Visit note: rescue-robotics group at a technical university, working with a fire training school. They want two robots a year.

They need a wheeled casualty extraction robot. It drives up to a person lying on the floor, takes head and trunk aboard, secures them, and draws them at least 20 m clear while the legs trail. Today two rescuers do this by hand and are exposed themselves.

What it must do:
- Carry a casualty of 100 kg. The body must not be shoved or dragged while it comes aboard, and head, hair and fingers must be safe from moving parts.
- Reach the casualty at 5 km/h or more.
- Pass a doorway 800 mm clear, fit a lift car 2.2 m deep, and cross door sills of 13 mm.
- Weigh no more than 165 kg ready to run, for the van's tail lift.
- Do ten rescues on a charge, each with about two minutes at full power.
- Run on 24 V, and charge from their wheelchair chargers (three-pole XLR plug). It must not drive while plugged in (ISO 7176-14).
- Stop all motion from one red button. With the power gone, the casualty must not slide back, and a helper must be able to free them with one hand, at 150 N or less.

Their software runs on their own 17 inch laptop, 415 x 262 mm, which rides on the robot. Their depth camera, 180 x 36 x 38 mm with a 1/4-20 thread, must look down at the casualty and be adjustable.

Use is indoors, on hard floors, with dust, damp clothing and wet boots.

We build this as special machinery. In house we have machining, sheet metal, welding, printing and electronics assembly. Moulders, foundries, forges, spring makers, tube benders, coaters, sewing shops and board houses are on call.

**Design reasoning**

**Loads I design for**

The casualty is 981 N, anywhere along the loading surface. I expect the robot to weigh about 147 kg and its bed about 30 kg. In the drag-out, some 30 kg of legs rub on the floor.

**1. Getting under a person without pushing them**

A scoop with a winch would drag the body by its shoulders: 0.5 x 981 = 490 N. I choose a belt conveyor that runs uphill at the speed at which the robot creeps forward, so the belt's surface stands still against the body.

This only works if ground speed is known. The wheel motors have no encoders, so a sprung omni wheel near the centre line measures the floor. A second encoder sits on the belt's drive roller.

**2. Slope, length and width of the bed**

The hinge is 398 mm up and the tip roller 44 mm, a drop of 354 mm. At 10 degrees that needs a bed of over 2 m and a robot of 2.8 m, too long for the lift. At 18 degrees the rollers are 875 mm apart and the robot is 1.87 m long.

The belt is 320 mm wide, with fixed strips beside it for the shoulders. A 500 mm belt would bring the strap housings to 770 mm, which leaves 15 mm a side in the doorway.

The rails are 30 x 40 x 2 tube. With the casualty at mid-span, each sees 467 N x 970 mm / 4 = 113 N m, about 46 MPa.

**3. Pulling 100 kg up the belt**

- Need: 981 x (sin 18 + 0.35 cos 18) = 630 N running, and 770 N to break away at a friction of 0.5.
- Drive: 500 W at 4,000 rpm gives 1.19 N m. A 10:1 planetary head and a 24:36 toothed belt make 16 N m at the roller after a tenth of losses, or 710 N. The current limit allows 1,155 N for breaking away.
- Grip: die springs hold 59.7 x 19 = 1,130 N in each run. On damp rubber lagging, 1,130 x (e^0.25π - 1) = 1,350 N, less some belt stretch. Freshly tensioned, the belt holds until the motor stalls, so the encoder stays true. Settling by 2 mm costs 2 x 59.7 = 119 N a run and uses up that margin, so the belt must then be tightened again.
- Journals: at the limit each 6002 bearing takes 1.7 kN, and the 17 mm keyed section about 140 MPa. C45 bears that once; fatigue at the keyway and the sharp step beside it, which turn under load, is to be worked out before release.

The motor runs on 240 V from an inverter. At 24 V its lead over the hinge would carry ten times the current. The price is mains voltage near a damp belt, so an aluminium shield, sealed along its foot, walls it off and the wet side drains. A spring-applied brake holds the belt without power.

**4. Keeping head and hair out**

A brush closes the slot between hood and belt. Three photoelectric sensors look down the belt, set to 130 mm. If one sees a head, or its lead breaks, uphill drive is blocked in hardware.

**5. A base that stays put and crosses sills**

With the casualty at mid-bed, about 490 N rests on the hinge, 275 mm ahead of the drive axle. Two driven wheels with casters at the deck end only would pitch toward the bed, so I use six wheels with the driven pair in the middle.

All six are sprung. The drive arms move 4 degrees each way, or 16 mm at the wheel, more than the 13 mm sill. Jack screws preload the springs so that half the empty weight rests on the driven wheels.

Each driven wheel has a bought 250 W wheelchair gearmotor with worm gearbox and brake: 156 rpm on a 340 mm tyre is 10 km/h. The drag-out needs about 210 N (0.5 x 294 N for the legs, the rest for rolling), or 18 N m a wheel. That exceeds the 15 N m continuous rating but not the 60 N m peak.

**6. A bed that floats, folds and stays up**

A powered tilt would have to follow the floor. Instead the bed hangs on two 12 mm shoulder screws and its tip rides on two small castors. The pins see most with the load on the tip roller, 194 mm beyond the castor wheels. The gas springs push up with about 1,500 N, less 220 N of the bed's weight, and the load levers up 981 x 194 / 895 = 213 N: 750 N x 24 mm a pin, about 106 MPa.

Between the castors a ramped skid runs 2 mm off the floor. On a 13 mm sill it lifts the tip 11 mm, and the castors climb the last 2 mm.

Two 600 N gas springs bear about half of the lowered bed. Folded, they give 1,200 N x 125 mm = 150 N m against the bed's 130 N m, so it stays up. A ball lock pin 96 mm from the hinge secures it. A 2 g jolt with both springs flat asks 2.7 kN of the pin.

**7. Securing, and freeing without power**

One strap arches over the belt, held open by a spring strip inside the webbing. A self-locking worm gearmotor winds it: 1.8 N m on the spool pulls 200 N. That motor cannot be turned back by hand, so the other end hangs on a ball lock pin in PTFE-lined bushes. Press the button, pull, and the loop opens.

**8. Energy and stopping**

At full power wheels and belt give 1 kW and draw about 1.4 kW, so ten rescues take 1.4 kW x 20 min = 470 Wh. I count on half of a lead battery's rating at this draw. Two of 35 Ah would give 420 Wh; two of 55 Ah give 660 Wh. A second pair would add 34 kg and break the mass limit.

The batteries slide out in a drawer that unplugs itself. The stop button's two contacts act separately: one drops the main contactor and the strap's supply, the other switches off inverter and wheel controller. The charger's third pin inhibits driving without software.

**Making, at two a year**

- Frames, drive arms, forks and lugs: laser-cut steel, bent where needed, and welded with sawn tube. Hinge bores are finished in line after welding.
- Caster arms and rims: sand-cast A356, with draft, and stock on the machined faces.
- Shrouds, nose, mudguards and tip caps: sintered PA12, with no tool to pay off.
- Strap housings and camera mount: printed PETG, with layers laid along the load.
- Hood: vacuum-formed ABS, so its sides have 3 degrees of draft.
- Shafts, stems and rollers: turned. Slider board: routed plywood.
- Bought: gearmotors, batteries, controllers, inverter, sensors, encoders, bearings, gas springs, lock pins, castors, belts.

**Assembly and service**

1. Weld and paint the frames. Fit wheel controller and odometer.
2. Fit the deck-end casters. Hang the drive arms, pass the cross axle through and add the bed-end casters. Each spring goes in slack and is then preloaded.
3. Clamp the batteries before wiring them. Slide in the drawer and fit the electrics tray.
4. Fit covers, wheels, deck, mast and camera.
5. Build the bed on the bench, pin it to the deck, fold and lock it, then fit the gas springs.
6. Leads cross the hinge in slack loops and enter the motor tray through glands. Chassis and bed each have an earth stud.

The laptop covers a hatch over fuses and control box. Changing the toothed belt means taking out the drive roller.

**Check against the brief**

- 100 kg: rails, hinge pins and, its journals' fatigue aside, the belt drive hold by calculation; slider board, castor bar and suspension are to be tested under load.
- Head and trunk aboard: missed. With 50 mm of overrun the head stops at most 772 mm up from the tip roller; a man's sitting height is about 910 mm, so his hips trail and add to the drag. The bed must grow by at least 140 mm, which makes 2.07 m in the lift.
- No shoving: to be tested; it depends on matching the two speeds, and on the shoulders, which meet fixed strips and tip caps. The caps stand 10 mm ahead of the belt and must be drawn back behind it.
- Head, hair, fingers: to be tested. I expect the belt to stop within 50 mm.
- 5 km/h: met, 10 km/h.
- 800 mm doorway: met, 600 mm running straight, 728 mm with the deck-end casters swung out.
- 2.2 m lift: met, 1.87 m lowered, 1.93 m as the bed passes level.
- 13 mm sill: to be tested with the bed down.
- 165 kg: I budgeted 130 kg and the pieces add up to about 147 kg. Inside the limit, to be weighed.
- 20 m drag-out: to be tested for motor heat; if the gearmotors overheat, larger ones must go in.
- Ten rescues: to be tested.
- 24 V, charger plug and lockout: met.
- One stop button: met.
- No sliding back: the brake's 2 N m x 15 holds over 1,300 N at the belt, against 303 N of slope and 147 N from the trailing legs. Whether damp clothing grips the belt and strap well enough is to be tested.
- One-hand release: about 130 N estimated, to be tested.
- Laptop and camera: met; the camera tilts from 15 to 60 degrees down.
- Dust and damp: not shown. The control box has open vents; it needs a closed or filtered lid, and the electrics a test with dust and spray.

Weak spots: the bed is folded by hand, and the inverter wastes some battery.

design.py (build123d, millimetres) builds the pieces and their assembly, and ends with product, the parts list, where each made piece names the folder of its shop programs. Its other words: bodies: what moves as one, the first standing still; joins: how the copies of a body hold; joints: a tree, each at 0 in the pose drawn; stops: copies that meet at the end of a range; loops: pins that close a linkage; couples: gears, screws, belts and cables; rolls: how it runs on the floor; springs: their two ends; cables: drawn only; order: each copy with the way it comes from, and how far; show: about six seconds of the product at work; along: threaded on before the wire is fixed; slings: cloth or cord fast to two bodies; bends: pressed aside as the other moves; carries: the load of its use; yearly: how many are made in a year; spec: the ratings, loads, sizes and flows of such a product; drives: what moves each axis; tools: tool points with their payload. Part 1 of 6:

FILE: design.py
"""A casualty extraction robot. A six-wheel, mid-drive base carries a deck with laptop and camera mast
and a hinged belt conveyor that slips under a lying person. x points to the bed's tip, y to the left, z up."""
import functools
import math

from build123d import *


SIDES = (-1, 1)  # right, left
PLAY, TIGHT = 0.5, 0.01  # end play at each face of a plain bearing in a welded frame; interference of a ball bearing's seat
SHEET, SHEET_R = 4, 5  # steel sheet and its inside bend radius
LUG, POST_CAP = 6, 8  # plate for lugs, and for the caps that M8 screws go into
TUBE, TUBE_WALL, TUBE_R = 30, 2, 4  # square tube of the chassis and deck frames
CLEAR = {3: 3.4, 4: 4.5, 5: 5.5, 6: 6.6, 8: 9, 10: 11}  # ISO 273 clearance holes
TRIPOD = 6.35  # the camera's 1/4-20 UNC thread, ISO 1222
PITCH = {3: 0.5, 4: 0.7, 5: 0.8, 6: 1, TRIPOD: 1.27, 8: 1.25, 10: 1.5}  # ISO 261 coarse threads
TAPPING, TAPPING_PILOT = 4.2, 3.4
SMALL_TAPPING, SMALL_PILOT = 2.9, 2.4
BEARINGS = {"608": (8, 22, 7, 12.5), "6001": (12, 28, 8, 17.1), "6002": (15, 32, 9, 20.4), "6804": (20, 32, 7, 23.8)}  # bore, outside, width, inner ring
ARM_BUSH, PIN_BUSH = (20, 23, 16.5, 30, 1.5), (12, 14, 12, 20, 1)  # bore, outside, length, flange, its thickness
KEY, KEY_L, KEY_SEAT, KEY_RISE = 5, 25, 3, 2.3  # DIN 6885 A 5 x 5 x 25
CRUSH = {6: 10, 8: 13}  # sleeves where a screw passes both walls of a tube, welded in and dressed flush
DOWEL, DOWEL_HOLE = 12, 11.98  # hardened stop pins, m6, and their reamed seat
GROMMET, GLAND_HOLE, CLINCH_HOLE, STUD = 12, 12.2, 8.7, 5  # holes in sheet for grommets, M12 glands, M6 clinch nuts and M5 studs

# Drive wheels
WHEEL_R, TRACK_Y, TYRE_W = 170, 262, 76  # tyre 3.00-8
BEAD_R, BEAD_W, RIM_R = 101.5, 54, 115  # 8 inch rim
TYRE_BORE_R, TYRE_BEADS = 100.5, 57  # the free tyre: the rim ring squeezes its beads by 3, which passes the torque
WINDOWS, WINDOW_TURN = 5, 40
TREAD_BLOCKS = 56
RIM_PAD_Z, RIM_FLOOR_Z, RIM_FACE_Z = 10, 20, 33  # hub face, floor under the screws, outer face
RIM_PILOT, RIM_RECESS, WHEEL_PCD = 30, 76, 56
HUB_CAP_FLAT, HUB_CAP_RISE, HUB_CAP_T = 30, 2, 2.5
FINGER_W, FINGER_T, BARB, BARB_GROOVE_D, BARB_GROOVE_W = 12, 1.5, 0.5, 77.6, 3  # the hub cap's snap fingers, and their groove in the rim
PRY_D, PRY_DEPTH = 6, 11  # notch for levering the hub cap out
RING_PCD, RING_BORE = 180, 162  # the flange that closes the rim from inside
HUB_Z, HUB_TOP, HUB_D, HUB_FLANGE, HUB_WASHER = -30, 16, 34, 76, 4
WHEEL_SHAFT, WHEEL_KEY_Z = 17, -8

# Chassis
WALL_Y, FLOOR_Z, FRAME_Z = 124, 55, 280  # side plates' outer face and lower edge, underside of the top frame
FRAME_TOP = FRAME_Z + TUBE
RAIL_Y = WALL_Y + TUBE / 2
REAR_TUBE_X, FRONT_TUBE_X = -165, 205
RAIL_X0, RAIL_X1 = REAR_TUBE_X - TUBE / 2, FRONT_TUBE_X - TUBE / 2
TIE_H, TIE_WALL, TIE_R = 15, 1.5, 3  # the rear tube is flat: 233 are clear under it, for a 22NF battery of 227 with its terminals
TIE_X1, TIE_Z, TIE_MID = RAIL_X0 + TUBE, FRAME_TOP - TIE_H, FRAME_TOP - TIE_H / 2
OUTRIGGER_Y, OUTRIGGER_X = 221, 183  # inner face, rear edge
PAN_X0, PAN_X1, PAN_Z, PAN_T = RAIL_X0, 166, 59, 3  # inside of the battery pan, which is open at the deck end
DRAWER_X1, DRAWER_Y, DRAWER_T, DRAWER_FLANGE, DRAWER_SIDE = 105, 112.5, 3, 25, 30  # the batteries slide out under the nose, in a drawer
EAR_SCREW_Y, EAR_SCREW_Z, DRAWER_EAR = WALL_Y + 9, (84, 234), 22  # four screws hold its door
BATTERY_W, BATTERY_L, BATTERY_H = 138, 229, 210  # size 22NF, its M6 terminals on the lid
BATTERY_X, BATTERY_Z, TERMINAL_X, TERMINAL_Y, TERMINAL_H = (-107, 33), PAN_Z + DRAWER_T, 46, 90, 8
BOOT_D, BOOT_H = 22, 19  # a rubber boot covers each terminal
FOAM_T, FOAM_GAP = 10, 7  # the pad on the batteries' lids, free and squeezed
CLAMP_Z, CLAMP_X, CLAMP_W = BATTERY_Z + BATTERY_H + FOAM_GAP, (PAN_X0 - 15, DRAWER_X1 + 15), 30  # one bar down the middle, 66 from the nearest post
COUPLER_Y, COUPLER_Z, COUPLER_W, COUPLER_H, COUPLER_SCREWS = 84, 115, 48, 44, [(-16, 0), (16, 0)]  # the drawer plugs itself in as it shuts
LEAD_WINDOW = (22, 50)  # in the electrics tray
POST, POST_Y = 25, 135
TRAY_T, TRAY_SCREWS = 2, [(x, s * RAIL_Y) for x in (-120, 165) for s in SIDES]
TRAY_Z = FRAME_TOP + TRAY_T

# Suspension
AXLE_D, AXLE_THREAD, PIVOT_Z, BED_AXLE_X, DECK_AXLE_X = 20, 22, 96, 235, -140
DRIVE_TRAVEL, CASTER_TRAVEL, BED_ARM_DROOP = 4, 10, 3.5  # degrees each way; a bed-side arm drops less, so that its stiff spring stays seated
DRIVE_Y = (WALL_Y + OUTRIGGER_Y) / 2
DRIVE_ARM_W, DRIVE_ARM_Z, DRIVE_STOP_X = 87, 122, 55
PIVOT_TUBE_D, PIVOT_TUBE_L = 30, OUTRIGGER_Y - WALL_Y - 2 * (ARM_BUSH[4] + PLAY)
ARM_ROOM = 40  # length of axle that a caster arm takes
ARM_HUB_W = ARM_ROOM - 2 * (ARM_BUSH[4] + PLAY)
ARM_T, ARM_DRAFT = 34, 3
CASTER_Y, BED_CASTER_X, DECK_CASTER_X = 245, 412, -358
DECK_HUB_Y = 163
DECK_ARM_REACH = math.hypot(DECK_AXLE_X - DECK_CASTER_X, CASTER_Y - DECK_HUB_Y)
DECK_ARM_SPLAY = math.degrees(math.atan2(CASTER_Y - DECK_HUB_Y, DECK_AXLE_X - DECK_CASTER_X))
COLLAR_L = DECK_HUB_Y - ARM_ROOM / 2 - WALL_Y
BED_AXLE_L, RIB_H = 2 * CASTER_Y + ARM_ROOM, 16
BED_STOP, DECK_STOP = (37, 69), (-30, 62)  # stop pins, from the arm's axle
DECK_STOP_FACE, DECK_STOP_END = -4, 17  # from the hub's middle, outward
SPRING_D, SPRING_Z, SEAT_T, SPIGOT_D, SPIGOT_L, SEAT_GRIP = 38, 236, 3, 27, 12, 8
CASTER_SPRING_L, DRIVE_SPRING_L = 66, 106
JACK_GAP, JACK_SOCKET, JACK_L = 6, 8, 25  # each spring goes in slack; an M10 screw in its lug then pushes its seat so far off the lug
SEAT_ROOM = 2 * SEAT_T + JACK_GAP
# Wire, active coils and free length: 250, 311 and 57 N as fitted carry the empty robot level, half of it on the drive wheels.
# At 22 N/mm, the bed-side arms use under 2 of their 10 degrees with the bed folded, or with 100 kg on it
DRIVE_COIL, BED_COIL, DECK_COIL = (4.5, 8, 124), (4.5, 5, 80), (2.8, 6, 90)
BED_LUG_X = 196  # the lug's face for the spring: at full bump its jack nut stays 14 clear of the tread
BED_PAD_X = BED_LUG_X + CASTER_SPRING_L + SEAT_ROOM  # the arm's face for its spring
DECK_PAD_X, DECK_SPRING_Y, DECK_SPRING_Z = DECK_AXLE_X - 11, 167, 220
DECK_LUG_X = DECK_PAD_X + CASTER_SPRING_L + SEAT_ROOM
LUG_W = 44
STRUT_Y, STRUT_SLOPE, STRUT_BEND_Z, STRUT_RISE = 194, 14, 312, 29  # the drive arm's spring
PERCH_Z, PERCH_BOLTS = 262, (10, 40)

# Casters
BARREL_D, BARREL_Z, BARREL_H, BARREL_BORE = 44, 205, 70, 24
PAD_FACE = SPRING_D + 12
UPPER_BEARING, BARREL_LAND, BARREL_MOUTH = 40, 3, 28  # the bearing above the barrel's lower end, the land over it, the bore for the cap
TRAIL, BED_CASTER_R, DECK_CASTER_R, CASTER_W = 30, 80, 89, 44
FORK_T, FORK_GAP, FORK_R, FORK_SHOULDER, FORK_SLOPE, STEM_COLLAR = 5, 56, 6, 15, 30, 8
STEM_L, STEM_THREAD, STEM_WASHER = 68, 21, 6

# Wheel gearmotor
WORM_Z, GEARBOX_W, GEARBOX_R, MOTOR_D = 48, 83, 48, 84
MOTOR_X0, MOTOR_X1, BRAKE_X, LEVER_X, LEVER_R = 62, 270, 328, 312, 41
LEVER_CAM_D, LEVER_CAM_T = 32, 12  # the round cover of the lever's cam, on the brake's end
GEARBOX_BOLTS = [(x, y) for x in (-35, 35) for y in (-20, 20)]
WORM_RATIO = 25

# Odometer
SENSOR_Y = WALL_Y - SHEET  # outer face of the perforated plates
ODO_PIVOT, ODO_BRACE, ODO_ANCHOR, ODO_EYE = (276, 68), (440, 232), (440, 140), (335, 140)  # the arm lies nearly level, and trails in reverse, so that any step lifts it
ODO_X, ODO_R, ODO_Y, OMNI_SCREW_Z = 348, 50, 28, 19
ODO_TRAVEL = (-32, 14)  # its wheel can rise 40, further than the chassis can sink; a slot round the cross axle ends the travel
ODO_SPRING_D, ODO_COIL = 16, (1.4, 28, 68)  # its hooks go round the bar and through the arm's eye
BAR_D, BAR_THREAD, BAR_L = 12, 15, 2 * (SENSOR_Y - SHEET)
ODO_HUB_D, ODO_HUB_L, ODO_FLANGE_D, ODO_FLANGE_T, ODO_PCD = 34, 16, 54, 6, 46  # two 6001 bearings carry the wheel
ENCODER_D, ENCODER_BORE, ENCODER_HUB, ENCODER_END, ENCODER_SET_Z = 38, 10, 15, -34, -31  # the encoder rides on the axle's tail, and bears no load
SLEEVE_D, SLEEVE_L = 20, 30  # pivot sleeves of the odometer arm and the bed
SLEEVE_ROOM = SLEEVE_L + 2 * (PIN_BUSH[4] + PLAY)

# Shrouds: x, height at the chassis, and y and z of the outer edge
SHROUD_ROWS = [(-150, 370, 222, 352), (-100, 384, 288, 347), (-60, 389, 298, 360), (-20, 391, 300, 367), (40, 389, 300, 357), (100, 383, 299, 337), (160, 376, 288, 334)]
SKIN, COVER_Y = 3, WALL_Y + TUBE
COVER_SCREW_Z = FRAME_Z + TUBE / 2
SHROUD_SCREWS, MUDGUARD_SCREWS, NOSE_SCREWS = (-70, 145), (-136, -106), (-90, 90)
NOSE_L, PANEL_Z, SWITCH_Y, SOCKET_Y, PANEL_HOLE = 24, 332, 18, 106, 24  # battery switch and charging socket in the nose
SWITCH_SCREWS, SOCKET_SCREWS = [(-19, 0), (19, 0)], [(-9.5, -12), (9.5, 12)]  # the socket's are the XLR D pattern
MUDGUARD_R, MUDGUARD_FROM, MUDGUARD_TO = 197, 119, 138

# Electrics on the tray
INVERTER_AT, INVERTER_SIZE, INVERTER_FEET = (20, -62), (270, 120, 80), [(x, y) for x in (-142, 142) for y in (-45, 45)]
FUSES_AT, FUSES_FEET = (-50, 75), [(0, -47), (0, 47)]
CONTACTOR_AT, CONTACTOR_FEET = (-118, 70), [(0, -38), (0, 38)]
BOX_AT, BOX_L, BOX_W, BOX_H, BOX_WALL = (118, 70), 124, 104, 46, 3
BOX_FEET = [(-30, 0), (30, 0)]
LID_SCREWS = [(x * (BOX_L / 2 - 5), y * (BOX_W / 2 - 5)) for x in SIDES for y in SIDES]
BOARD_L, BOARD_W, BOARD_T, BOARD_Z = 104, 82, 1.6, 10
BOARD_SCREWS = [(x * (BOARD_L / 2 - 4), y * (BOARD_W / 2 - 4)) for x in SIDES for y in SIDES]
FRONT_PORTS = ((-29, 5), (-22, 4), (-15, 4), (21, 5), (0, 5), (-8, 4))  # y and diameter of each lead: joystick interface, floor encoder, belt encoder, conveyor driver, strap, head sensors
REAR_PORTS = ((-15, 4), (-3, 5), (6, 5), (15, 5), (24, 4), (-27, 4))  # laptop, stop button, supply, contactor, inverter, charging socket
PORT_Z, PORT_GRIP, SOCKET_X = 36, 0.3, 42  # the plugs go in from above; the lid's tongues pinch their leads in the notches
CONTROLLER_Z, CONTROLLER_BOLTS = 200, (-78, 78)
INTERFACE_AT, INTERFACE_BOLTS = (-50, 108), (-52, 52)
PAN_STUDS = [(y, CONTROLLER_Z) for y in CONTROLLER_BOLTS] + [(INTERFACE_AT[0] + y, INTERFACE_AT[1]) for y in INTERFACE_BOLTS] + [(-102, 250)]  # the last earths the chassis

# Deck: its own axes lie on top of the plate, over the drive axle
DECK_Z, DECK_TILT, DECK_T = 485, 4, 3
DECK_X0, DECK_X1, DECK_W, DECK_FRAME_Y = -178, 335, 215, 195
DECK_TUBES = (DECK_X0 + TUBE / 2, 208, DECK_X1 - TUBE / 2)
DECK_MID, DECK_UNDER = -DECK_T - TUBE / 2, -DECK_T - TUBE
GUARD_D, GUARD_Y, GUARD_X0, GUARD_X1, GUARD_Z, STAY_X, BAR_BOLT_X = 20, 270, -125, 522, -21, 238, 465
BRACKET_X, BRACKET_L, BRACKET_IN, BRACKET_LOW, BRACKET_Z = -55, 100, DECK_W + 2, -46, GUARD_Z + GUARD_D / 2  # holds a guard bar's rear end
BRACKET_BOLTS, BRACKET_SCREWS = (-26, 0, 26), [(x, 230) for x in (-17, 17)]
BAR_BOLTS = [BRACKET_X + x for x in BRACKET_BOLTS] + [BAR_BOLT_X]
PLATE_SCREWS = [(DECK_TUBES[2], s * 97) for s in SIDES]
STOP_BOX_AT, STOP_BOX_SCREWS = (-140, -25), [(15, -28), (15, 28)]
LAPTOP_X0, LAPTOP_X1, LAPTOP_W, LAPTOP_T, LID_L, LID_OPEN, PAD_T = -70, 192, 415, 18, 245, 110, 2
LAPTOP_HINGES, HATCH = (-150, 150), (244, 216)

# Mast and camera
MAST_X, MAST_Y, MAST_LOW, MAST_WALL, MAST_TOP, MAST_TOP_WALL = 318, 34, 25, 2, 20, 1.5
LOWER_Z0, LOWER_Z1, UPPER_Z0, UPPER_Z1 = 478, 765, 700, 1005
FOOT_BOLTS, MAST_BOLTS, HEAD_BOLTS = (512, 538), (722, 750), (948, 996)
POST_SLEEVE_HOLE = CRUSH[6] + 0.2  # in a lower post's inner wall
FOOT_X0, FOOT_H, FOOT_Y = 268, 95, MAST_Y + MAST_LOW / 2
HEAD_Z0, HEAD_Z1, HEAD_W, HEAD_BACK, HEAD_FRONT = 937, 1015, 100, -15, 27
CAMERA_PIVOT, CAMERA_PITCH, CAMERA_RANGE = (366, 974), 43, (-28, 17)
TONGUE_W, EAR_T = 42, 10
CAMERA_L, CAMERA_W, CAMERA_X0, CAMERA_X1 = 180, 36, 30, 68

# Bed: its own axes lie on the hinge, x down the bed, z square to the belt
HINGE_X, HINGE_Z, BED_SLOPE, BED_FOLD, BED_DROOP = 275, 398, 18, 50, 5
BED_FLOAT = 20  # the tip follows the floor from BED_DROOP below to so many degrees above the drawn slope
BED_RAIL_W, BED_RAIL_H, BED_RAIL_R, BED_RAIL_X0, BED_RAIL_X1 = 30, 40, 8, -20, 1085
BED_IN = 208
BED_OUT, BED_RAIL_Y = BED_IN + BED_RAIL_W, BED_IN + BED_RAIL_W / 2
CHEEK_T = 8
CHEEK_Y = DECK_FRAME_Y + CHEEK_T
HINGE_ROOM = 40  # of each hinge pin: two spacers locate the left rail, and the right one floats 4 each way, for the weldments' tolerance
LATCH_AT, FOLD_STOP_AT, LATCH_Y, STOP_WASHER = (24, -93), (14, -42), 210, 4
LOCK_PIN, LOCK_HANDLE = (12, 40, 11, 4.6, 14.5), (17, 3, 50, 19, 18, 10, 4)  # diameter, grip, tip, ball, over the balls; shoulder, its thickness, handle, button, its travel
LOCK_SEAT, LOCK_GUIDE_L, LOCK_PULL = DECK_FRAME_Y + LOCK_PIN[1] - 0.5, 28, 23  # the pin bears 7.7 kN; with both gas springs flat, a 2 g jolt asks 2.7
BALL_TRAVEL = (LOCK_PIN[4] - LOCK_PIN[0]) / 2 + 0.05
# Two gas springs of 600 N bear over half of the lowered bed's moment, so that its tip stays on the floor, and more than all of the folded bed's
GAS_FOOT, GAS_TOP, GAS_WASHER = (400, 90), (102, -72), 2  # on the chassis, on the bed: 210 to 301 apart
GAS_L, GAS_STROKE, GAS_ROD, GAS_TUBE, GAS_BODY, GAS_BALL, GAS_RISE, GAS_HEAD, GAS_END, GAS_THREAD = 304, 100, 10, 22, 153, 13, 13, 20, 24, 16.5
GAS_Y = SENSOR_Y - SHEET - GAS_WASHER  # where the ball studs seat
BOSS_D, BOSS_L, BOSS_SOCKET = 22, 38, 20  # a hinge pin's shoulder sits so deep in its boss, which spares its thread the bending
RUNG, RUNGS = 20, (345, 690, 1030)
ROLLER_D, ROLLER_L, DRIVE_ROLLER_X, TIP_ROLLER_X = 42, 326, 270, 1145
LAGGING_T = 3  # rubber on the drive roller: even damp, at a friction of 0.25, it passes 1260 N, more than the motor's limit of 1155
TIP_TUBE_L, TIP_WALL, CROWN_DROP, CROWN_L = 330, 6, 0.25, 60  # the tip roller's ends taper, which centres the belt
BELT_W, BELT_T = 320, 1.5
SLIDER_T, SLIDER_Z = 12, ROLLER_D / 2
STRIP_W, STRIP_T, STRIP_Y, STRIP_X0 = 40, 5, 186, 330  # let into the board, so that the belt stands above them
PATCH_L, PATCH_T, PATCH_X = 38, 1, (847, 780)  # hook-and-loop patches on the right and the left strip
JOURNAL_COLLAR, JOURNAL_L, PULLEY_BORE, SLIP = 3, 43, 17, 0.02  # pulley and encoder pass over the bearing's seat, and slip onto theirs
PULLEY_Y, PULLEY_L = ROLLER_L / 2 + JOURNAL_COLLAR, 28
BLOCK_T, BLOCK_L, BLOCK_H, BLOCK_BOLTS = 13, 70, 54, [(-27, -6), (27, -6)]
TETHER_R, TETHER_TURN, TETHER_STEP, TETHER_T = 31, 40, 4, 0.4  # the belt encoder's spring tether
BELT_ENCODER_D, BELT_ENCODER_HUB, ENCODER_L = 50, 25, 24
BLOCK_Y = BED_IN - BLOCK_T
TIP_AXLE_D, TIP_AXLE_L, TIP_AXLE_BAR = BEARINGS["6804"][0] - SLIP, 404, 23
TIP_SHOULDER = TIP_TUBE_L / 2 - BEARINGS["6804"][2] - 0.1
CAP_IN, CAP_X1, CAP_UNDER, CAP_TOP, CAP_PLUG, CAP_SCREW_X = 168, 1178, -22, 20, 30, 1070
TAKE_UP, TENSION_Y, TENSION_L = (-10, 12), 186, 60  # the tip axle's travel from where it stretches the belt by 0.44 %, and its M8 screws
# Each screw pushes on a die spring, 76 free and 59.7 N/mm: 1130 N in each run, of which 2 mm of settling lose a tenth
DIE_SPRING, DIE_SPIGOT, CUP_T, CUP_SOCKET = (10, 20, 57), 8, 8, 5  # inside, outside and fitted length; its seats
TOOTH, SMALL_TEETH, LARGE_TEETH, BELT_TEETH, PULLEY_CENTRES = 8, 24, 36, 54, 94.77  # HTD 8M: it bears 800 N, runs at 310 and sees 570 at the current limit
TOOTHED_W, TOOTH_D, TOOTH_IN, PITCH_OVER, BELT_BACK, PULLEY_HUB_L = 20, 4.6, 1.75, 0.69, 1.55, 3.5  # width; a tooth, and its middle, the pulley's rim and the belt's back from the pitch line
MOTOR_W = 14  # height of the conveyor motor's axis
MOTOR_U = DRIVE_ROLLER_X - math.sqrt(PULLEY_CENTRES ** 2 - MOTOR_W ** 2)
GEARHEAD_D, GEARHEAD_L, GEARHEAD_PCD, GEARHEAD_PILOT, GEARHEAD_RATIO, CAN_D, CAN_L = 62, 60, 52, 40, 10, 76, 170
GEARHEAD_SHAFT, MOTOR_HUB, BRAKE_D, BRAKE_L = 14, 30, 56, 29
MOTOR_FACE_Y, SADDLE_Y = 156, -50
BAY_X0, BAY_X1, BAY_Z, BAY_T = 118, 326, -56, 2  # inside of the motor tray
CRADLE_SCREWS = [(MOTOR_U + x, y) for x in (-20, 20) for y in (-10, 115)]
CRADLE_SLOT = 10  # the cradle slides to tension the toothed belt
BAY_STUD = (130, -68)  # earths the bed
DRIVER_AT, DRIVER_FEET = (180, -168), [(-54, 0), (54, 0)]
FILTER_AT, FILTER_FEET = (190, -104), [(-32, 0), (32, 0)]
SHIELD_X, SHIELD_T, SHIELD_FOOT_X, SHIELD_ROOF_X, SHIELD_ROOF_Z, SEAL_T = 241, 2, 260, 293, 27.5, 1  # walls the belt off from the 240 V side
SHIELD_SCREWS = [(253, y) for y in (-150, -50, 50, 140)]
DRAINS = [(x, y) for x in (266, 316) for y in (-170, -85, 0, 85, 170)]  # in the floor of the wet side, for the folded and the lowered bed
# Three sensors look down the belt through the hood: a head within 130 stops it, in 50 from full speed. A brush closes the slot under them
HEAD_SENSOR, HEAD_SENSOR_Y, HEAD_SENSOR_SCREWS, HEAD_WINDOW, BRUSH_W = (20, 31, 11), (-85, 0, 85), [(-17, s * 12.7) for s in SIDES], 14, 7
HOOD_X0, HOOD_X1, HOOD_NOTCH_X, HOOD_NOTCH_Y, HOOD_Z, HOOD_TRIM = 110, 338, 298, 160, 2, 24.5
HOOD_ENDS = (125, 326)  # beyond these its skirt is trimmed away
HOOD_WALL, HOOD_DRAFT, HOOD_SCREWS, HOOD_SCREW_Z, HOOD_GROOVES = 2, 3, (175, 315), 9, (212, 236, 260)
HOOD_GROOVE_Y = BED_OUT - 14
HOOD_TOUCH_Z = HOOD_SCREW_Z + 3  # where its sides touch the rails
HOOD_CROWN = [(100, 42), (152, 80, 70), (216, 75, 300), (290, 55, 400), (350, 47)]
TIP_CASTOR_X, TIP_CASTOR_Y, TIP_CASTOR_H, TIP_CASTOR_R, TIP_CASTOR_TRAIL, TIP_CASTOR_HOLES = 1200, 150, 52, 20, 30, 48
CASTOR_BAR_T, CASTOR_BAR_W, CASTOR_BAR_BOLTS, CASTOR_RIB = 6, 64, [(960, -3), (982, -3)], (370, 18)
SHIM_T, SHIMS = 1, 3  # at each end of the castor bar: as many go in as the welded frame leaves room for, none to six
CASTOR_BAR_Y = BED_IN - SHIMS * SHIM_T
# The skid's ramps lift the tip over a 13 mm sill, and leave the castors 2 mm of it to climb; about their swivels
SKID_W, SKID_ENDS, SKID_SOLE, SKID_Z, SKID_NOSE_Z, SKID_GRIP, SKID_SCREWS = 40, (-80, 65), (5, 35), 2, 18, 10, [(-16, 0), (16, 0)]
LEAD_HOLES = (140, 620)  # the strap motor's lead runs inside the left rail

# Strap
STRAP_X, STRAP_W, STRAP_T, BACKING_W, BACKING_T = 757, 38, 1.5, 30, 1.5
ARCH_Y, ARCH_Z, ARCH_R = 144, 297, 12
ANCHOR_Y, ANCHOR_Z, ANCHOR_L = 253, 22, 46  # where the strap leaves the near housing, and how far down its leg the release pin lies
POCKET_LEAN, LIP_R = 10, 60  # the housing's pocket leans less than the leg, and so springs the arch open
RELEASE_PIN, RELEASE_HANDLE = (10, 80, 9.6, 3.8, 12), (14, 2.5, 40, 15, 15, 8, 3)  # frees the strap without power: the most that the winch pulls asks 130 N of the whole hand
RELEASE_BUSH, POCKET_W = (10, 12, 10), STRAP_W + 3  # it slides in three PTFE-lined bushes
RELEASE_SEAT = RELEASE_PIN[1] - 0.2 - POCKET_W / 2 - RELEASE_BUSH[2]
EYE_TAPER, BACKING_END, LAYER_END = 20, 16, 24  # the webbing's eye closes at so many degrees; backing and inner layer end so far past the far corner
LEG_LEAN = math.degrees(math.atan2(ANCHOR_Y - ARCH_Y, ARCH_Z - ANCHOR_Z))
# The backing is made straight at the lip, and 14 degrees more open at the near corner: it bears the arch's weight and pulls the tail taut
# with 4 N, or 8 N when 100 are wound in, so unwinding reopens it. Its bending is drawn at its corners
BACKING_OPEN = (LEG_LEAN - POCKET_LEAN, 14, 0)
SPOOL_Y, SPOOL_Z, SPOOL_D, SPOOL_L = 272, -46, 16, 86
HOUSING_X0, HOUSING_X1, HOUSING_OUT, HOUSING_BOLTS, HOUSING_SEAT = 718, 802, 292, (728, 788), 250
WINCH_BOLTS = [(y, z) for y in (-35, 13) for z in (-15, 15)]  # worm gear motor 58 x 40
STRAP_CLOSE, STRAP_LAP, STRAP_SLOT = 27, 57, 6  # the slot in the winch's horn passes the sewn lap: the strap winds in until the far clip meets the horn

DECK = Location((0, 0, DECK_Z), (0, DECK_TILT, 0))
BED = Location((HINGE_X, 0, HINGE_Z), (0, BED_SLOPE, 0))
CAMERA = Location((CAMERA_PIVOT[0], 0, CAMERA_PIVOT[1]), (0, CAMERA_PITCH, 0))
X, Y, Z = Vector(1, 0, 0), Vector(0, 1, 0), Vector(0, 0, 1)
LOW = (Align.CENTER, Align.CENTER, Align.MIN)
CUT = Mode.SUBTRACT


def at(frame, x, y, z):
    """Where a point of a frame lies."""
    return (frame * Pos(x, y, z)).position


def way(frame, direction):
    """Where a direction of a frame points."""
    return at(frame, *direction) - frame.position


def polar(r, angle, centre=(0, 0)):
    return centre[0] + r * math.cos(math.radians(angle)), centre[1] + r * math.sin(math.radians(angle))


def aim(point, direction):
    """A place whose z axis points that way."""
    return Plane(point, z_dir=direction).location


def outward(side, x, y, z, turn=0):
    """A place on that side of the robot whose z axis points away from the middle."""
    return Location((x, side * y, z), (-90 * side, 0, 0)) * Rot(0, 0, turn)


def side_view(y):
    """The plane at y, drawn in x and z; it extrudes toward -y."""
    return Plane.XZ.offset(-y)


def outline(*corners):
    """A face through corners (x, y) or (x, y, radius)."""
    if sum(a[0] * b[1] - a[1] * b[0] for a, b in zip(corners, corners[1:] + corners[:1])) < 0:
        corners = corners[::-1]
    points = [Vector(*c[:2]) for c in corners]
    ends, edges = [], []
    for k, (corner, here) in enumerate(zip(corners, points)):
        back, on = (points[k - 1] - here).normalized(), (points[(k + 1) % len(points)] - here).normalized()
        radius, half = corner[2] if len(corner) > 2 else 0, math.radians(back.get_angle(on)) / 2
        reach = radius / math.tan(half)
        ends.append([here + back * reach, here + (back + on).normalized() * radius * (1 / math.sin(half) - 1), here + on * reach] if radius else [here])
    for here, then in zip(ends, ends[1:] + ends[:1]):
        if len(here) > 1:
            edges.append(Edge.make_three_point_arc(*here))
        if (here[-1] - then[0]).length > 1e-6:
            edges.append(Edge.make_line(here[-1], then[0]))
    return Face(Wire(edges))


def bent_strip(path, thickness, radius):
    """The section of a strip that is bent along a centre line, with that inside radius; a point (x, y, radius) has its own."""
    points, radii = [Vector(*p[:2]) for p in path], [p[2] if len(p) > 2 else radius for p in path]
    runs = [(b - a).normalized() for a, b in zip(points, points[1:])]
    faces = []
    for side in SIDES:
        corners = []
        for here, inside, before, after in zip(points, radii, runs[:1] + runs, runs + runs[-1:]):
            turn = before.cross(after).Z
            corner = here + Z.cross(before + after) * (side * thickness / 2 / (1 + before.dot(after)))
            corners.append((corner.X, corner.Y, 0 if abs(turn) < 1e-9 else inside + thickness * (turn * side < 0)))
        faces.append(corners)
    return outline(*faces[0], *faces[1][::-1])


def curved_slot(pivot, pin, swing, width):
    """The slot that lets a pin swing about a pivot, from swing[0] to swing[1] degrees."""
    arm = Vector(*pin) - Vector(*pivot)
    start = math.degrees(math.atan2(arm.Y, arm.X)) + swing[0]
    with BuildSketch() as slot:
        with BuildLine(mode=Mode.PRIVATE) as path:
            CenterArc(pivot, arm.length, start, swing[1] - swing[0])
        SlotArc(path.edge(), width)
    return slot.sketch


def block(x0, x1, y0, y1, z0, z1, mode=Mode.ADD):
    with Locations(((x0 + x1) / 2, (y0 + y1) / 2, (z0 + z1) / 2)):
        Box(abs(x1 - x0), abs(y1 - y0), abs(z1 - z0), mode=mode)


def boss(d, point, direction, length, mode=Mode.ADD):
    with Locations(aim(point, direction)):
        Cylinder(d / 2, length, align=LOW, mode=mode)


def bore(d, point, direction, depth):
    boss(d, point, direction, depth, CUT)


def circles(d, centres, mode=CUT):
    with Locations(*centres):
        Circle(d / 2, mode=mode)


def spin(*corners, mode=Mode.ADD):
    """Revolves an outline of (radius, z) about the z axis."""
    revolve(Plane.XZ * outline(*corners), Axis.Z, mode=mode)


def square_tube(w, h, wall, radius, length):
    """Tube from z = 0 up, w along x."""
    with BuildPart() as tube:
        with BuildSketch():
            RectangleRounded(w, h, radius)
            RectangleRounded(w - 2 * wall, h - 2 * wall, radius - wall, mode=CUT)
        extrude(amount=length)
    return tube.part


def sleeve(inside, outside, length, edge=0.4):
    """A turned bush or spacer from z = 0 up, all edges broken."""
    with BuildPart() as bush:
        Cylinder(outside / 2, length, align=LOW)
        Hole(inside / 2)
        chamfer(bush.edges().filter_by(GeomType.CIRCLE), edge)
    return bush.part


def tapped_bar(d, length, thread, depth):
    """A bar about its middle, tapped at both ends."""
    with BuildPart() as bar:
        Cylinder(d / 2, length)
        chamfer(bar.edges().filter_by(GeomType.CIRCLE), 0.8)
        for end in SIDES:
            bore(thread, (0, 0, end * length / 2), -end * Z, depth)
            bore(thread - PITCH[thread], (0, 0, end * length / 2), -end * Z, depth + 3 * PITCH[thread])
    return bar.part


# ---------------------------------------------------------------- standard parts

SOCKET = {3: 2.5, 4: 3, 5: 4, 6: 5, 8: 6, 10: 8}
CAP_HEAD = {3: 5.5, 4: 7, 5: 8.5, 6: 10, 8: 13, 10: 16}
BUTTON_HEAD = {3: 5.7, 4: 7.6, 5: 9.5, 6: 10.5, TRIPOD: 11.1, 8: 14, 10: 17.5}
NUT = {5: (8, 4.7, 6.2), 6: (10, 5.2, 7), 8: (13, 6.8, 9.2), 10: (16, 8.4, 11.4)}  # across flats, hexagon, height


def hexagon(flats, z, height, mode=Mode.ADD):
    extrude(Plane.XY.offset(z) * outline(*[polar(flats / math.sqrt(3), 60 * k) for k in range(6)]), height, dir=Z, mode=mode)


@functools.cache
def cap_screw(d, length):
    """ISO 4762."""
    with BuildPart() as screw:
        spin((0, -length), (0.4 * d, -length), (d / 2, 0.1 * d - length), (d / 2, 0), (CAP_HEAD[d] / 2, 0), (CAP_HEAD[d] / 2, 0.9 * d), (0.45 * CAP_HEAD[d], d), (0, d))
        hexagon(SOCKET[d], 0.45 * d, d, CUT)
    return screw.part


@functools.cache
def button_screw(d, length):
    """ISO 7380."""
    head = BUTTON_HEAD[d] / 2
    with BuildPart() as screw:
        spin((0, -length), (0.4 * d, -length), (d / 2, 0.1 * d - length), (d / 2, 0), (head, 0), (head, 0.15 * d), (0.45 * head, 0.55 * d), (0, 0.55 * d))
        hexagon(0.6 * d, 0.2 * d, d, CUT)
    return screw.part


SUNK_HEAD = 2.24  # a countersunk head's diameter over its thread's


@functools.cache
def sunk_screw(d, length):
    """ISO 10642."""
    head = SUNK_HEAD * d / 2
    with BuildPart() as screw:
        spin((0, -length), (0.4 * d, -length), (d / 2, 0.1 * d - length), (d / 2, d / 2 - head), (head, 0), (0, 0))
        hexagon(0.6 * d, -0.44 * d, d, CUT)
    return screw.part


@functools.cache
def tapping_screw(d, length):
    with BuildPart() as screw:
        spin((0, -length), (0.1 * d, -length), (d / 2, 0.8 * d - length), (d / 2, 0), (0.95 * d, 0), (0.95 * d, 0.48 * d), (0.62 * d, 0.83 * d), (0, 0.83 * d))
        for turn in (0, 90):
            with Locations(Location((0, 0, 0.8 * d), (0, 0, turn))):
                Box(d, 0.2 * d, 0.8 * d, mode=CUT)
    return screw.part


@functools.cache
def set_screw(d, length):
    """ISO 4026."""
    with BuildPart() as screw:
        spin((0, -length), (0.38 * d, -length), (d / 2, 0.12 * d - length), (d / 2, 0), (0, 0))
        hexagon(d / 2, -d / 2, d, CUT)
    return screw.part


@functools.cache
def lock_nut(d):
    """ISO 7040."""
    flats, body, height = NUT[d]
    with BuildPart() as nut:
        hexagon(flats, 0, body)
        Cylinder(0.46 * flats, height, align=LOW)
        Hole(d / 2)
    return nut.part


@functools.cache
def thin_nut(d, flats):
    """ISO 4035."""
    with BuildPart() as nut:
        hexagon(flats, 0, d / 2)
        Hole(d / 2)
    return nut.part


@functools.cache
def ring(inside, outside, length):
    """A washer, or the room that a coil spring takes."""
    with BuildPart() as washer:
        Cylinder(outside / 2, length, align=LOW)
        Hole(inside / 2)
    return washer.part


@functools.cache
def dowel(length):
    """ISO 8734."""
    with BuildPart() as pin:
        Cylinder(DOWEL / 2, length, align=LOW)
        chamfer(pin.edges().filter_by(GeomType.CIRCLE), DOWEL / 10)
    return pin.part


def inner_ring(size):
    d, _, width, race = BEARINGS[size]
    return ring(d, race, width)


def outer_ring(size):
    _, d, width, race = BEARINGS[size]
    return ring(race + 0.2, d, width)


@functools.cache
def flanged_bush(d, outside, length, flange, t):
    r = d / 2 + 0.03  # E10 once pressed in
    with BuildPart() as bush:
        spin((r, t - length), (outside / 2 - 0.5, t - length), (outside / 2, t + 1 - length), (outside / 2, 0), (flange / 2, 0), (flange / 2, t), (r, t))
    return bush.part


@functools.cache
def clinch_nut():
    """M6; its body stands on z = 0."""
    with BuildPart() as nut:
        spin((3, -0.9), (CLINCH_HOLE / 2, -0.9), (CLINCH_HOLE / 2, 0), (5.5, 0), (5.5, 4), (3, 4))
    return nut.part


@functools.cache
def clinch_stud(length):
    """M5; z = 0 is the sheet's far face."""
    with BuildPart() as stud:
        spin((0, 0), (STUD / 2, 0), (STUD / 2, length - 0.6), (STUD / 2 - 0.6, length), (0, length))
    return stud.part


def tube_plug(size, corner, wall, head, deep, skin):
    """A bought plug with four ribs, drawn as they sit, bent to the tube's bore; a corner of half the size makes it round."""
    def layer(inset, z, height, mode=Mode.ADD):
        with BuildSketch(Plane.XY.offset(z)) as section:
            Circle(corner - inset) if 2 * corner == size else RectangleRounded(size - 2 * inset, size - 2 * inset, max(corner - inset, 0.5))
        extrude(section.sketch, height, dir=Z, mode=mode)

    with BuildPart() as plug:
        layer(0, 0, head)
        fillet(plug.faces().sort_by(Axis.Z)[-1].edges(), 0.4 * head)
        layer(wall + 1.2, -deep, deep)
        for k in range(4):
            layer(wall, -deep * (k + 1) / 4.6, 0.9)
        layer(wall + 1.2 + skin, -deep, deep, CUT)
    return plug.part


def make_gland():
    """M12 x 1.5; its hexagon stands on z = 0."""
    with BuildPart() as gland:
        spin((0, -7), (5.3, -7), (6, -6.3), (6, 0), (7.2, 0), (7.2, 21, 3), (0, 21))
        hexagon(15, 0, 5)
        hexagon(15, 6, 7.5)
        Hole(3.5)
    return gland.part


def make_gland_nut():
    with BuildPart() as nut:
        hexagon(18, 0, 5)
        Hole(6)
    return nut.part


def ring_lug(d, width, t, barrel):
    """A crimped lug for that screw, its barrel toward +y."""
    with BuildPart() as lug:
        with BuildSketch():
            add(outline((-width / 2, -width / 2, width / 2 - 1), (width / 2, -width / 2, width / 2 - 1), (barrel / 2 + 0.5, 14), (-barrel / 2 - 0.5, 14)))
            circles(CLEAR[d], [(0, 0)])
        extrude(amount=t)
        boss(barrel, (0, 11, barrel / 2), Y, barrel + 3)
    return lug.part


def make_grommet():
    with BuildPart() as grommet:
        spin((4, 2), (8, 2, 0.8), (8, 0), (GROMMET / 2, 0), (GROMMET / 2, -2), (7, -2), (GROMMET / 2 - 0.5, -4), (4, -4))
    return grommet.part


@functools.cache
def make_key():
    with BuildPart() as key:
        with BuildSketch():
            SlotOverall(KEY_L, KEY)
        extrude(amount=KEY)
        chamfer(key.edges().group_by(Axis.Z)[0] + key.edges().group_by(Axis.Z)[-1], 0.3)
    return key.part


def ball_lock_shank(sizes, handle):
    """Its shoulder seats on z = 0."""
    (d, grip, tip, _, _), (shoulder, t, _, _, height, _, _) = sizes, handle
    with BuildPart() as shank:
        spin((0, -grip - tip), (0.35 * d, -grip - tip), (d / 2, 0.15 * d - grip - tip), (d / 2, 0), (shoulder / 2, 0), (shoulder / 2, t), (d / 2, t), (d / 2, t + height / 2), (0, t + height / 2))
    return shank.part


def locked_balls(sizes):
    """Where a ball lock pin's two balls stand until its button is pressed."""
    _, grip, _, ball, over = sizes
    return [Vector(s * (over - ball) / 2, 0, -grip - ball / 2) for s in SIDES]


def ball_lock_handle(sizes, handle):
    _, t, length, width, height, button, travel = handle
    with BuildPart() as grip:
        with BuildSketch(Plane.XY.offset(t)):
            SlotOverall(length, width)
        extrude(amount=height)
        fillet(grip.edges().group_by(Axis.Z)[0] + grip.edges().group_by(Axis.Z)[-1], 1.5)
        bore(sizes[0], (0, 0, t), Z, height / 2)
        bore(button + 0.3, (0, 0, t + height), -Z, travel + 2.2)
    return grip.part


def ball_lock_button(handle):
    _, t, _, _, height, d, travel = handle
    with BuildPart() as button:
        boss(d, (0, 0, t + height - 2), Z, travel + 3)
        fillet(button.edges().sort_by(Axis.Z)[-1], 0.6)
    return button.part


def make_gas_stud():
    """M8 ball stud; its hexagon stands on z = 0."""
    with BuildPart() as stud:
        hexagon(11, 0, 0.35 * GAS_RISE)
        boss(7, (0, 0, 0), Z, GAS_RISE)
        boss(8, (0, 0, 0), -Z, GAS_THREAD)
        with Locations((0, 0, GAS_RISE)):
            Sphere(GAS_BALL / 2)
    return stud.part


def ball_socket(direction):
    """Round the ball of a stud that stands on the origin."""
    with BuildPart() as socket:
        boss(GAS_HEAD, (0, 0, GAS_RISE - 0.3 * GAS_BALL), Z, GAS_BALL)
        fillet(socket.faces().sort_by(Axis.Z)[-1].edges(), 0.15 * GAS_BALL)
        boss(GAS_BALL, direction * 0.4 * GAS_HEAD + Z * GAS_RISE, direction, GAS_END - 0.4 * GAS_HEAD)
        with Locations((0, 0, GAS_RISE)):
            Sphere(GAS_BALL / 2 + 0.1, mode=CUT)
    return socket.part


def make_gas_tube():
    """From its stud along x."""
    with BuildPart() as tube:
        boss(GAS_TUBE, (GAS_END, 0, GAS_RISE), X, GAS_BODY)
        fillet(tube.faces().sort_by(Axis.X)[0].edges(), 0.2 * GAS_TUBE)
        fillet(tube.faces().sort_by(Axis.X)[-1].edges(), 0.1 * GAS_TUBE)
        with Locations(aim((GAS_END + GAS_BODY - 0.6 * GAS_TUBE, 0, GAS_RISE), X)):  # the groove that holds the rod's guide
            Torus(GAS_TUBE / 2 + 0.6, 1.2, mode=CUT)
        bore(GAS_ROD + 0.2, (GAS_END + GAS_BODY, 0, GAS_RISE), -X, GAS_BODY - 6)
        add(ball_socket(X))
    return tube.part


def make_gas_rod():
    """At full length, about the tube's stud."""
    with BuildPart() as rod:
        boss(GAS_ROD, (GAS_L - GAS_END, 0, GAS_RISE), -X, GAS_L - 2 * GAS_END - 8 - GAS_STROKE)
        add(Pos(GAS_L, 0, 0) * ball_socket(-X))
    return rod.part


def key_plane(shaft, z):
    """The floor of the key's seat, on +x of a shaft that lies on the z axis."""
    return Plane((shaft / 2 - KEY_SEAT, 0, z), Z, X)


def key_seat(shaft, z):
    with BuildSketch(key_plane(shaft, z)) as seat:
        SlotOverall(KEY_L, KEY)
    extrude(seat.sketch, KEY, dir=X, mode=CUT)


def keyway(shaft, z0, z1):
    block(0, shaft / 2 + KEY_RISE, -KEY / 2, KEY / 2, z0, z1, CUT)


# ---------------------------------------------------------------- chassis

def make_side_plate():
    """Drawn in x and z of the robot, its inner face on y = 0."""
    with BuildPart() as plate:
        with BuildSketch(side_view(SHEET)):
            add(outline((PAN_X0, FLOOR_Z, 4), (265, FLOOR_Z, 20), (265, 245, 20), (RAIL_X1 + TUBE + 4, FRAME_Z), (RAIL_X1 - 1, FRAME_Z), (RAIL_X1 - 1, FRAME_TOP - 6),
                        (TIE_X1 + 1, FRAME_TOP - 6), (TIE_X1 + 1, TIE_Z), (PAN_X0, TIE_Z), (PAN_X0, 218, 10), (-204, 196, 30), (-204, 122, 30), (PAN_X0, 100, 10)))
            circles(AXLE_D + 0.3, [(BED_AXLE_X, PIVOT_Z), (DECK_AXLE_X, PIVOT_Z)])
            add(curved_slot((BED_AXLE_X, PIVOT_Z), (DRIVE_STOP_X, PIVOT_Z), (-DRIVE_TRAVEL, DRIVE_TRAVEL), CAP_HEAD[8] + 0.4), mode=CUT)
            add(curved_slot((DECK_AXLE_X, PIVOT_Z), (DECK_AXLE_X + DECK_STOP[0], PIVOT_Z + DECK_STOP[1]), (-CASTER_TRAVEL, CASTER_TRAVEL), DOWEL + 0.4), mode=CUT)
            with Locations((40, 195)):  # lightening window
                RectangleRounded(200, 120, 25, mode=CUT)
        extrude(amount=SHEET)
    return plate.part


def make_battery_pan():
    """Floor and front wall."""
    mid = PAN_T / 2
    with BuildPart() as pan:
        with BuildSketch(Plane.XZ):
            add(bent_strip([(PAN_X0, PAN_Z - mid), (PAN_X1 + mid, PAN_Z - mid), (PAN_X1 + mid, FRAME_Z)], PAN_T, PAN_T))
        extrude(amount=WALL_Y - SHEET, both=True)
        with BuildSketch(Plane.XY.offset(PAN_Z)):  # lightening windows, which the drawer covers
            with Locations(*[(x, 0) for x in BATTERY_X]):
                RectangleRounded(96, 160, 20)
        extrude(amount=-PAN_T, mode=CUT)
        for y, z in PAN_STUDS:
            bore(STUD, (PAN_X1, y, z), X, PAN_T)
        for y, z in placed((COUPLER_Y, COUPLER_Z), COUPLER_SCREWS):
            bore(CLEAR[5], (PAN_X1, y, z), X, PAN_T)
    return pan.part


def make_battery_drawer():
    """Floor, sides, door and front wall."""
    mid = DRAWER_T / 2
    door, front, floor, top, wall = PAN_X0 - mid, DRAWER_X1 + mid, BATTERY_Z - mid, CLAMP_Z - mid, DRAWER_Y + DRAWER_T + mid
    with BuildPart() as drawer:
        with BuildSketch(Plane.XZ):
            add(bent_strip([(PAN_X0 - DRAWER_FLANGE, top), (door, top), (door, floor), (front, floor), (front, top), (DRAWER_X1 + DRAWER_FLANGE, top)], DRAWER_T, DRAWER_T))
        extrude(amount=DRAWER_Y, both=True)
        with BuildSketch(Plane.YZ.offset(PAN_X0 + 15)):
            add(bent_strip([(-wall, BATTERY_Z + DRAWER_SIDE), (-wall, floor), (wall, floor), (wall, BATTERY_Z + DRAWER_SIDE)], DRAWER_T, DRAWER_T))
        extrude(amount=DRAWER_X1 - PAN_X0 - 30)
        with BuildSketch(Plane.YZ.offset(PAN_X0)):
            with Locations(*[(0, z) for z in EAR_SCREW_Z]):
                RectangleRounded(2 * (EAR_SCREW_Y + 9), DRAWER_EAR, 4)
            circles(CLEAR[6], [(s * EAR_SCREW_Y, z) for s in SIDES for z in EAR_SCREW_Z])
        extrude(amount=-DRAWER_T)
        for side in SIDES:
            block(DRAWER_X1, PAN_X1, side * 2 * CLAMP_W, side * WALL_Y, CLAMP_Z - 4 * DRAWER_T, CLAMP_Z, CUT)  # the leads pass here
        for x in CLAMP_X:
            bore(CLINCH_HOLE, (x, 0, CLAMP_Z), -Z, DRAWER_T)
        for y, z in placed((COUPLER_Y, COUPLER_Z), COUPLER_SCREWS):
            bore(CLEAR[5], (DRAWER_X1, y, z), X, DRAWER_T)
    return drawer.part


def make_drawer_lug():
    """Welded outside a side plate, for a screw of the drawer's door."""
    with BuildPart() as lug:
        with BuildSketch():
            Rectangle(2 * (EAR_SCREW_Y - WALL_Y), DRAWER_EAR)
            circles(6, [(0, 0)])
        extrude(amount=LUG)
    return lug.part


RAIL_HOLES = [((x - RAIL_X0), 0, TUBE / 2) for x, y in TRAY_SCREWS if y > 0]
RAIL_SIDE_HOLES = [x - RAIL_X0 for x in SHROUD_SCREWS + MUDGUARD_SCREWS]

def tube_along_x(length, w=TUBE, h=TUBE, wall=TUBE_WALL, radius=TUBE_R):
    add(square_tube(h, w, wall, radius, length), rotation=(0, 90, 0))


def make_top_rail():
    with BuildPart() as rail:
        tube_along_x(RAIL_X1 - RAIL_X0)
        for point in RAIL_HOLES:
            bore(TAPPING_PILOT, point, -Z, TUBE_WALL)
        for x in RAIL_SIDE_HOLES:
            bore(TAPPING_PILOT, (x, -TUBE / 2, 0), Y, TUBE)
    return rail.part


def make_rear_tube():
    """Between the top rails."""
    with BuildPart() as tube:
        tube_along_x(2 * WALL_Y, TUBE, TIE_H, TIE_WALL, TIE_R)
        for y in NOSE_SCREWS:
            bore(TAPPING_PILOT, (WALL_Y + y, TUBE / 2, 0), -Y, TIE_WALL)
    return tube.part


def make_front_tube():
    with BuildPart() as tube:
        tube_along_x(2 * OUTRIGGER_Y)
        bore(4, (OUTRIGGER_Y, 0, -TUBE / 2), Z, TUBE_WALL)  # vent
    return tube.part


def make_outrigger():
    """Hangs from the front tube, and carries the outer end of the axle and the caster arm's stop."""
    with BuildPart() as plate:
        with BuildSketch(side_view(SHEET)):
            add(outline((OUTRIGGER_X, FRAME_TOP + 4, 4), (226, FRAME_TOP + 4, 4), (226, 235, 30), (302, 182, 20), (302, 140, 20), (258, 72, 15), (214, 72, 15), (OUTRIGGER_X, 150, 30)))
            circles(AXLE_D + 0.3, [(BED_AXLE_X, PIVOT_Z)])
            add(curved_slot((BED_AXLE_X, PIVOT_Z), (BED_AXLE_X + BED_STOP[0], PIVOT_Z + BED_STOP[1]), (-BED_ARM_DROOP, CASTER_TRAVEL), DOWEL + 0.4), mode=CUT)
        extrude(amount=SHEET)
    return plate.part


def spring_lug(reach):
    """A plate that stands out from a wall; the spring's jack screw runs in it at the origin."""
    with BuildPart() as lug:
        with BuildSketch():
            add(outline((-reach, -LUG_W / 2), (LUG_W / 2 - 2, -LUG_W / 2, 12), (LUG_W / 2 - 2, LUG_W / 2, 12), (-reach, LUG_W / 2)))
            circles(10, [(0, 0)])
        extrude(amount=LUG)
    return lug.part


def make_short_lug():
    return spring_lug(CASTER_Y - OUTRIGGER_Y - SHEET)


def make_long_lug():
    return spring_lug(DECK_SPRING_Y - WALL_Y)


STRUT_WAY = Vector(polar(1, STRUT_SLOPE)[0], 0, polar(1, STRUT_SLOPE)[1])
STRUT_UP = Vector(-STRUT_WAY.Z, 0, STRUT_WAY.X)
STRUT_BEND = Vector(FRONT_TUBE_X + TUBE / 2 + LUG / 2, 0, STRUT_BEND_Z)
STRUT_TOP = STRUT_BEND + STRUT_UP * STRUT_RISE - STRUT_WAY * LUG / 2  # the lug's face
STRUT_FOOT = STRUT_TOP - STRUT_WAY * (DRIVE_SPRING_L + SEAT_ROOM)  # seat on the gearbox


def make_strut_lug():
    end = STRUT_BEND + STRUT_UP * (STRUT_RISE + LUG_W / 2)
    with BuildPart() as lug:
        with BuildSketch(Plane.XZ):
            add(bent_strip([(STRUT_BEND.X, FRAME_Z + 2), (STRUT_BEND.X, STRUT_BEND.Z), (end.X, end.Z)], LUG, 8))
        extrude(amount=LUG_W / 2, both=True)
        bore(10, STRUT_TOP, STRUT_WAY, LUG)
    return lug.part


def post_top(k):
    """Middle of the underside of the cap on the rear (0) or front (1) posts."""
    return at(DECK, DECK_TUBES[k], 0, DECK_UNDER - POST_CAP)


def seat_post(k):
    """Its top is cut to the deck's tilt."""
    length = post_top(k).Z - FRAME_TOP
    with BuildPart() as post:
        add(square_tube(POST, POST, TUBE_WALL, TUBE_R, length + POST))
        split(bisect_by=Plane(Location((0, 0, length), (0, DECK_TILT, 0))), keep=Keep.BOTTOM)
    return post.part


def make_rear_post():
    return seat_post(0)


def make_front_post():
    return seat_post(1)


def make_post_cap():
    with BuildPart() as cap:
        with BuildSketch():
            RectangleRounded(TUBE + 4, TUBE + 4, 4)
            circles(8, [(0, 0)])
        extrude(amount=POST_CAP)
    return cap.part


def make_bed_axle():
    return tapped_bar(AXLE_D, BED_AXLE_L, 10, AXLE_THREAD)


def make_deck_axle():
    """A stub, so that the batteries pass between the two."""
    r, collar, end = AXLE_D / 2, ARM_BUSH[3] / 2, COLLAR_L + ARM_ROOM
    with BuildPart() as stub:
        spin((0, -SHEET), (r - 0.5, -SHEET), (r, 0.5 - SHEET), (r, 0), (collar, 0), (collar, COLLAR_L), (r, COLLAR_L), (r, end - 0.8), (r - 0.8, end), (0, end))
        bore(10, (0, 0, end), -Z, AXLE_THREAD)
        bore(10 - PITCH[10], (0, 0, end), -Z, AXLE_THREAD + 3 * PITCH[10])
    return stub.part


RIB_Z = PIVOT_Z + ARM_BUSH[3] / 2


def make_axle_rib():
    """Takes the stub's bending up the side plate to the top rail."""
    with BuildPart() as rib:
        block(0, RIB_H, 0, FRAME_Z - RIB_Z, -LUG / 2, LUG / 2)
    return rib.part


def make_battery_clamp():
    half = CLAMP_W / 2
    with BuildPart() as bar:
        with BuildSketch():
            add(outline(*[(x, y, 4) for x, y in ((CLAMP_X[0] - 9, -half), (CLAMP_X[1] + 9, -half), (CLAMP_X[1] + 9, half), (CLAMP_X[0] - 9, half))]))
            circles(CLEAR[6], [(x, 0) for x in CLAMP_X])
        extrude(amount=LUG)
    return bar.part


def make_battery_pad():
    """Squeezed between the clamp and the batteries."""
    with BuildPart() as pad:
        with BuildSketch():
            RectangleRounded(260, CLAMP_W - 2, 3)
        extrude(amount=FOAM_T)
    return pad.part


def placed(centre, points):
    return [(centre[0] + x, centre[1] + y) for x, y in points]


TRAY_FEET = placed(INVERTER_AT, INVERTER_FEET) + placed(FUSES_AT, FUSES_FEET) + placed(CONTACTOR_AT, CONTACTOR_FEET)


def make_electrics_tray():
    with BuildPart() as tray:
        with BuildSketch():
            with Locations(((TIE_X1 + RAIL_X1) / 2, 0)):
                RectangleRounded(RAIL_X1 - TIE_X1 - 4, 2 * COVER_Y - 4, 6)
            circles(CLEAR[4], TRAY_SCREWS)
            circles(TAPPING_PILOT, TRAY_FEET + placed(BOX_AT, BOX_FEET))
            with Locations(LEAD_WINDOW):  # the battery leads come up here
                RectangleRounded(66, 40, 10, mode=CUT)
        extrude(amount=TRAY_T)
    return tray.part


# ---------------------------------------------------------------- suspension

def make_drive_arm():
    """A channel under the gearbox, about its pivot."""
    top, half, low = DRIVE_ARM_Z - PIVOT_Z, DRIVE_ARM_W / 2 - SHEET / 2, -22
    with BuildPart() as arm:
        with BuildSketch(Plane.YZ.offset(-BED_AXLE_X - 50)):
            add(bent_strip([(-half, low), (-half, top - SHEET / 2), (half, top - SHEET / 2), (half, low)], SHEET, SHEET_R))
        extrude(amount=BED_AXLE_X + 50)
        with BuildSketch(Plane.XZ):
            add(outline((-BED_AXLE_X - 50, -8), (-BED_AXLE_X + 10, low), (0, low), (0, top - SHEET - SHEET_R), (-30, top - SHEET - SHEET_R), (-30, top), (-BED_AXLE_X - 50, top)))
        extrude(amount=DRIVE_ARM_W, both=True, mode=Mode.INTERSECT)
        for side in SIDES:  # ears round the pivot
            boss(-2 * low, (0, side * DRIVE_ARM_W / 2, 0), -side * Y, SHEET)
        bore(PIVOT_TUBE_D + 0.2, (0, -DRIVE_ARM_W, 0), Y, 2 * DRIVE_ARM_W)
        bore(8.4, (DRIVE_STOP_X - BED_AXLE_X, -DRIVE_ARM_W, 0), Y, 2 * DRIVE_ARM_W)
        for x, y in GEARBOX_BOLTS:
            bore(CLEAR[8], (x - BED_AXLE_X, y, top), -Z, SHEET)
    return arm.part


def make_pivot_tube():
    return sleeve(ARM_BUSH[1], PIVOT_TUBE_D, PIVOT_TUBE_L, 0.5)
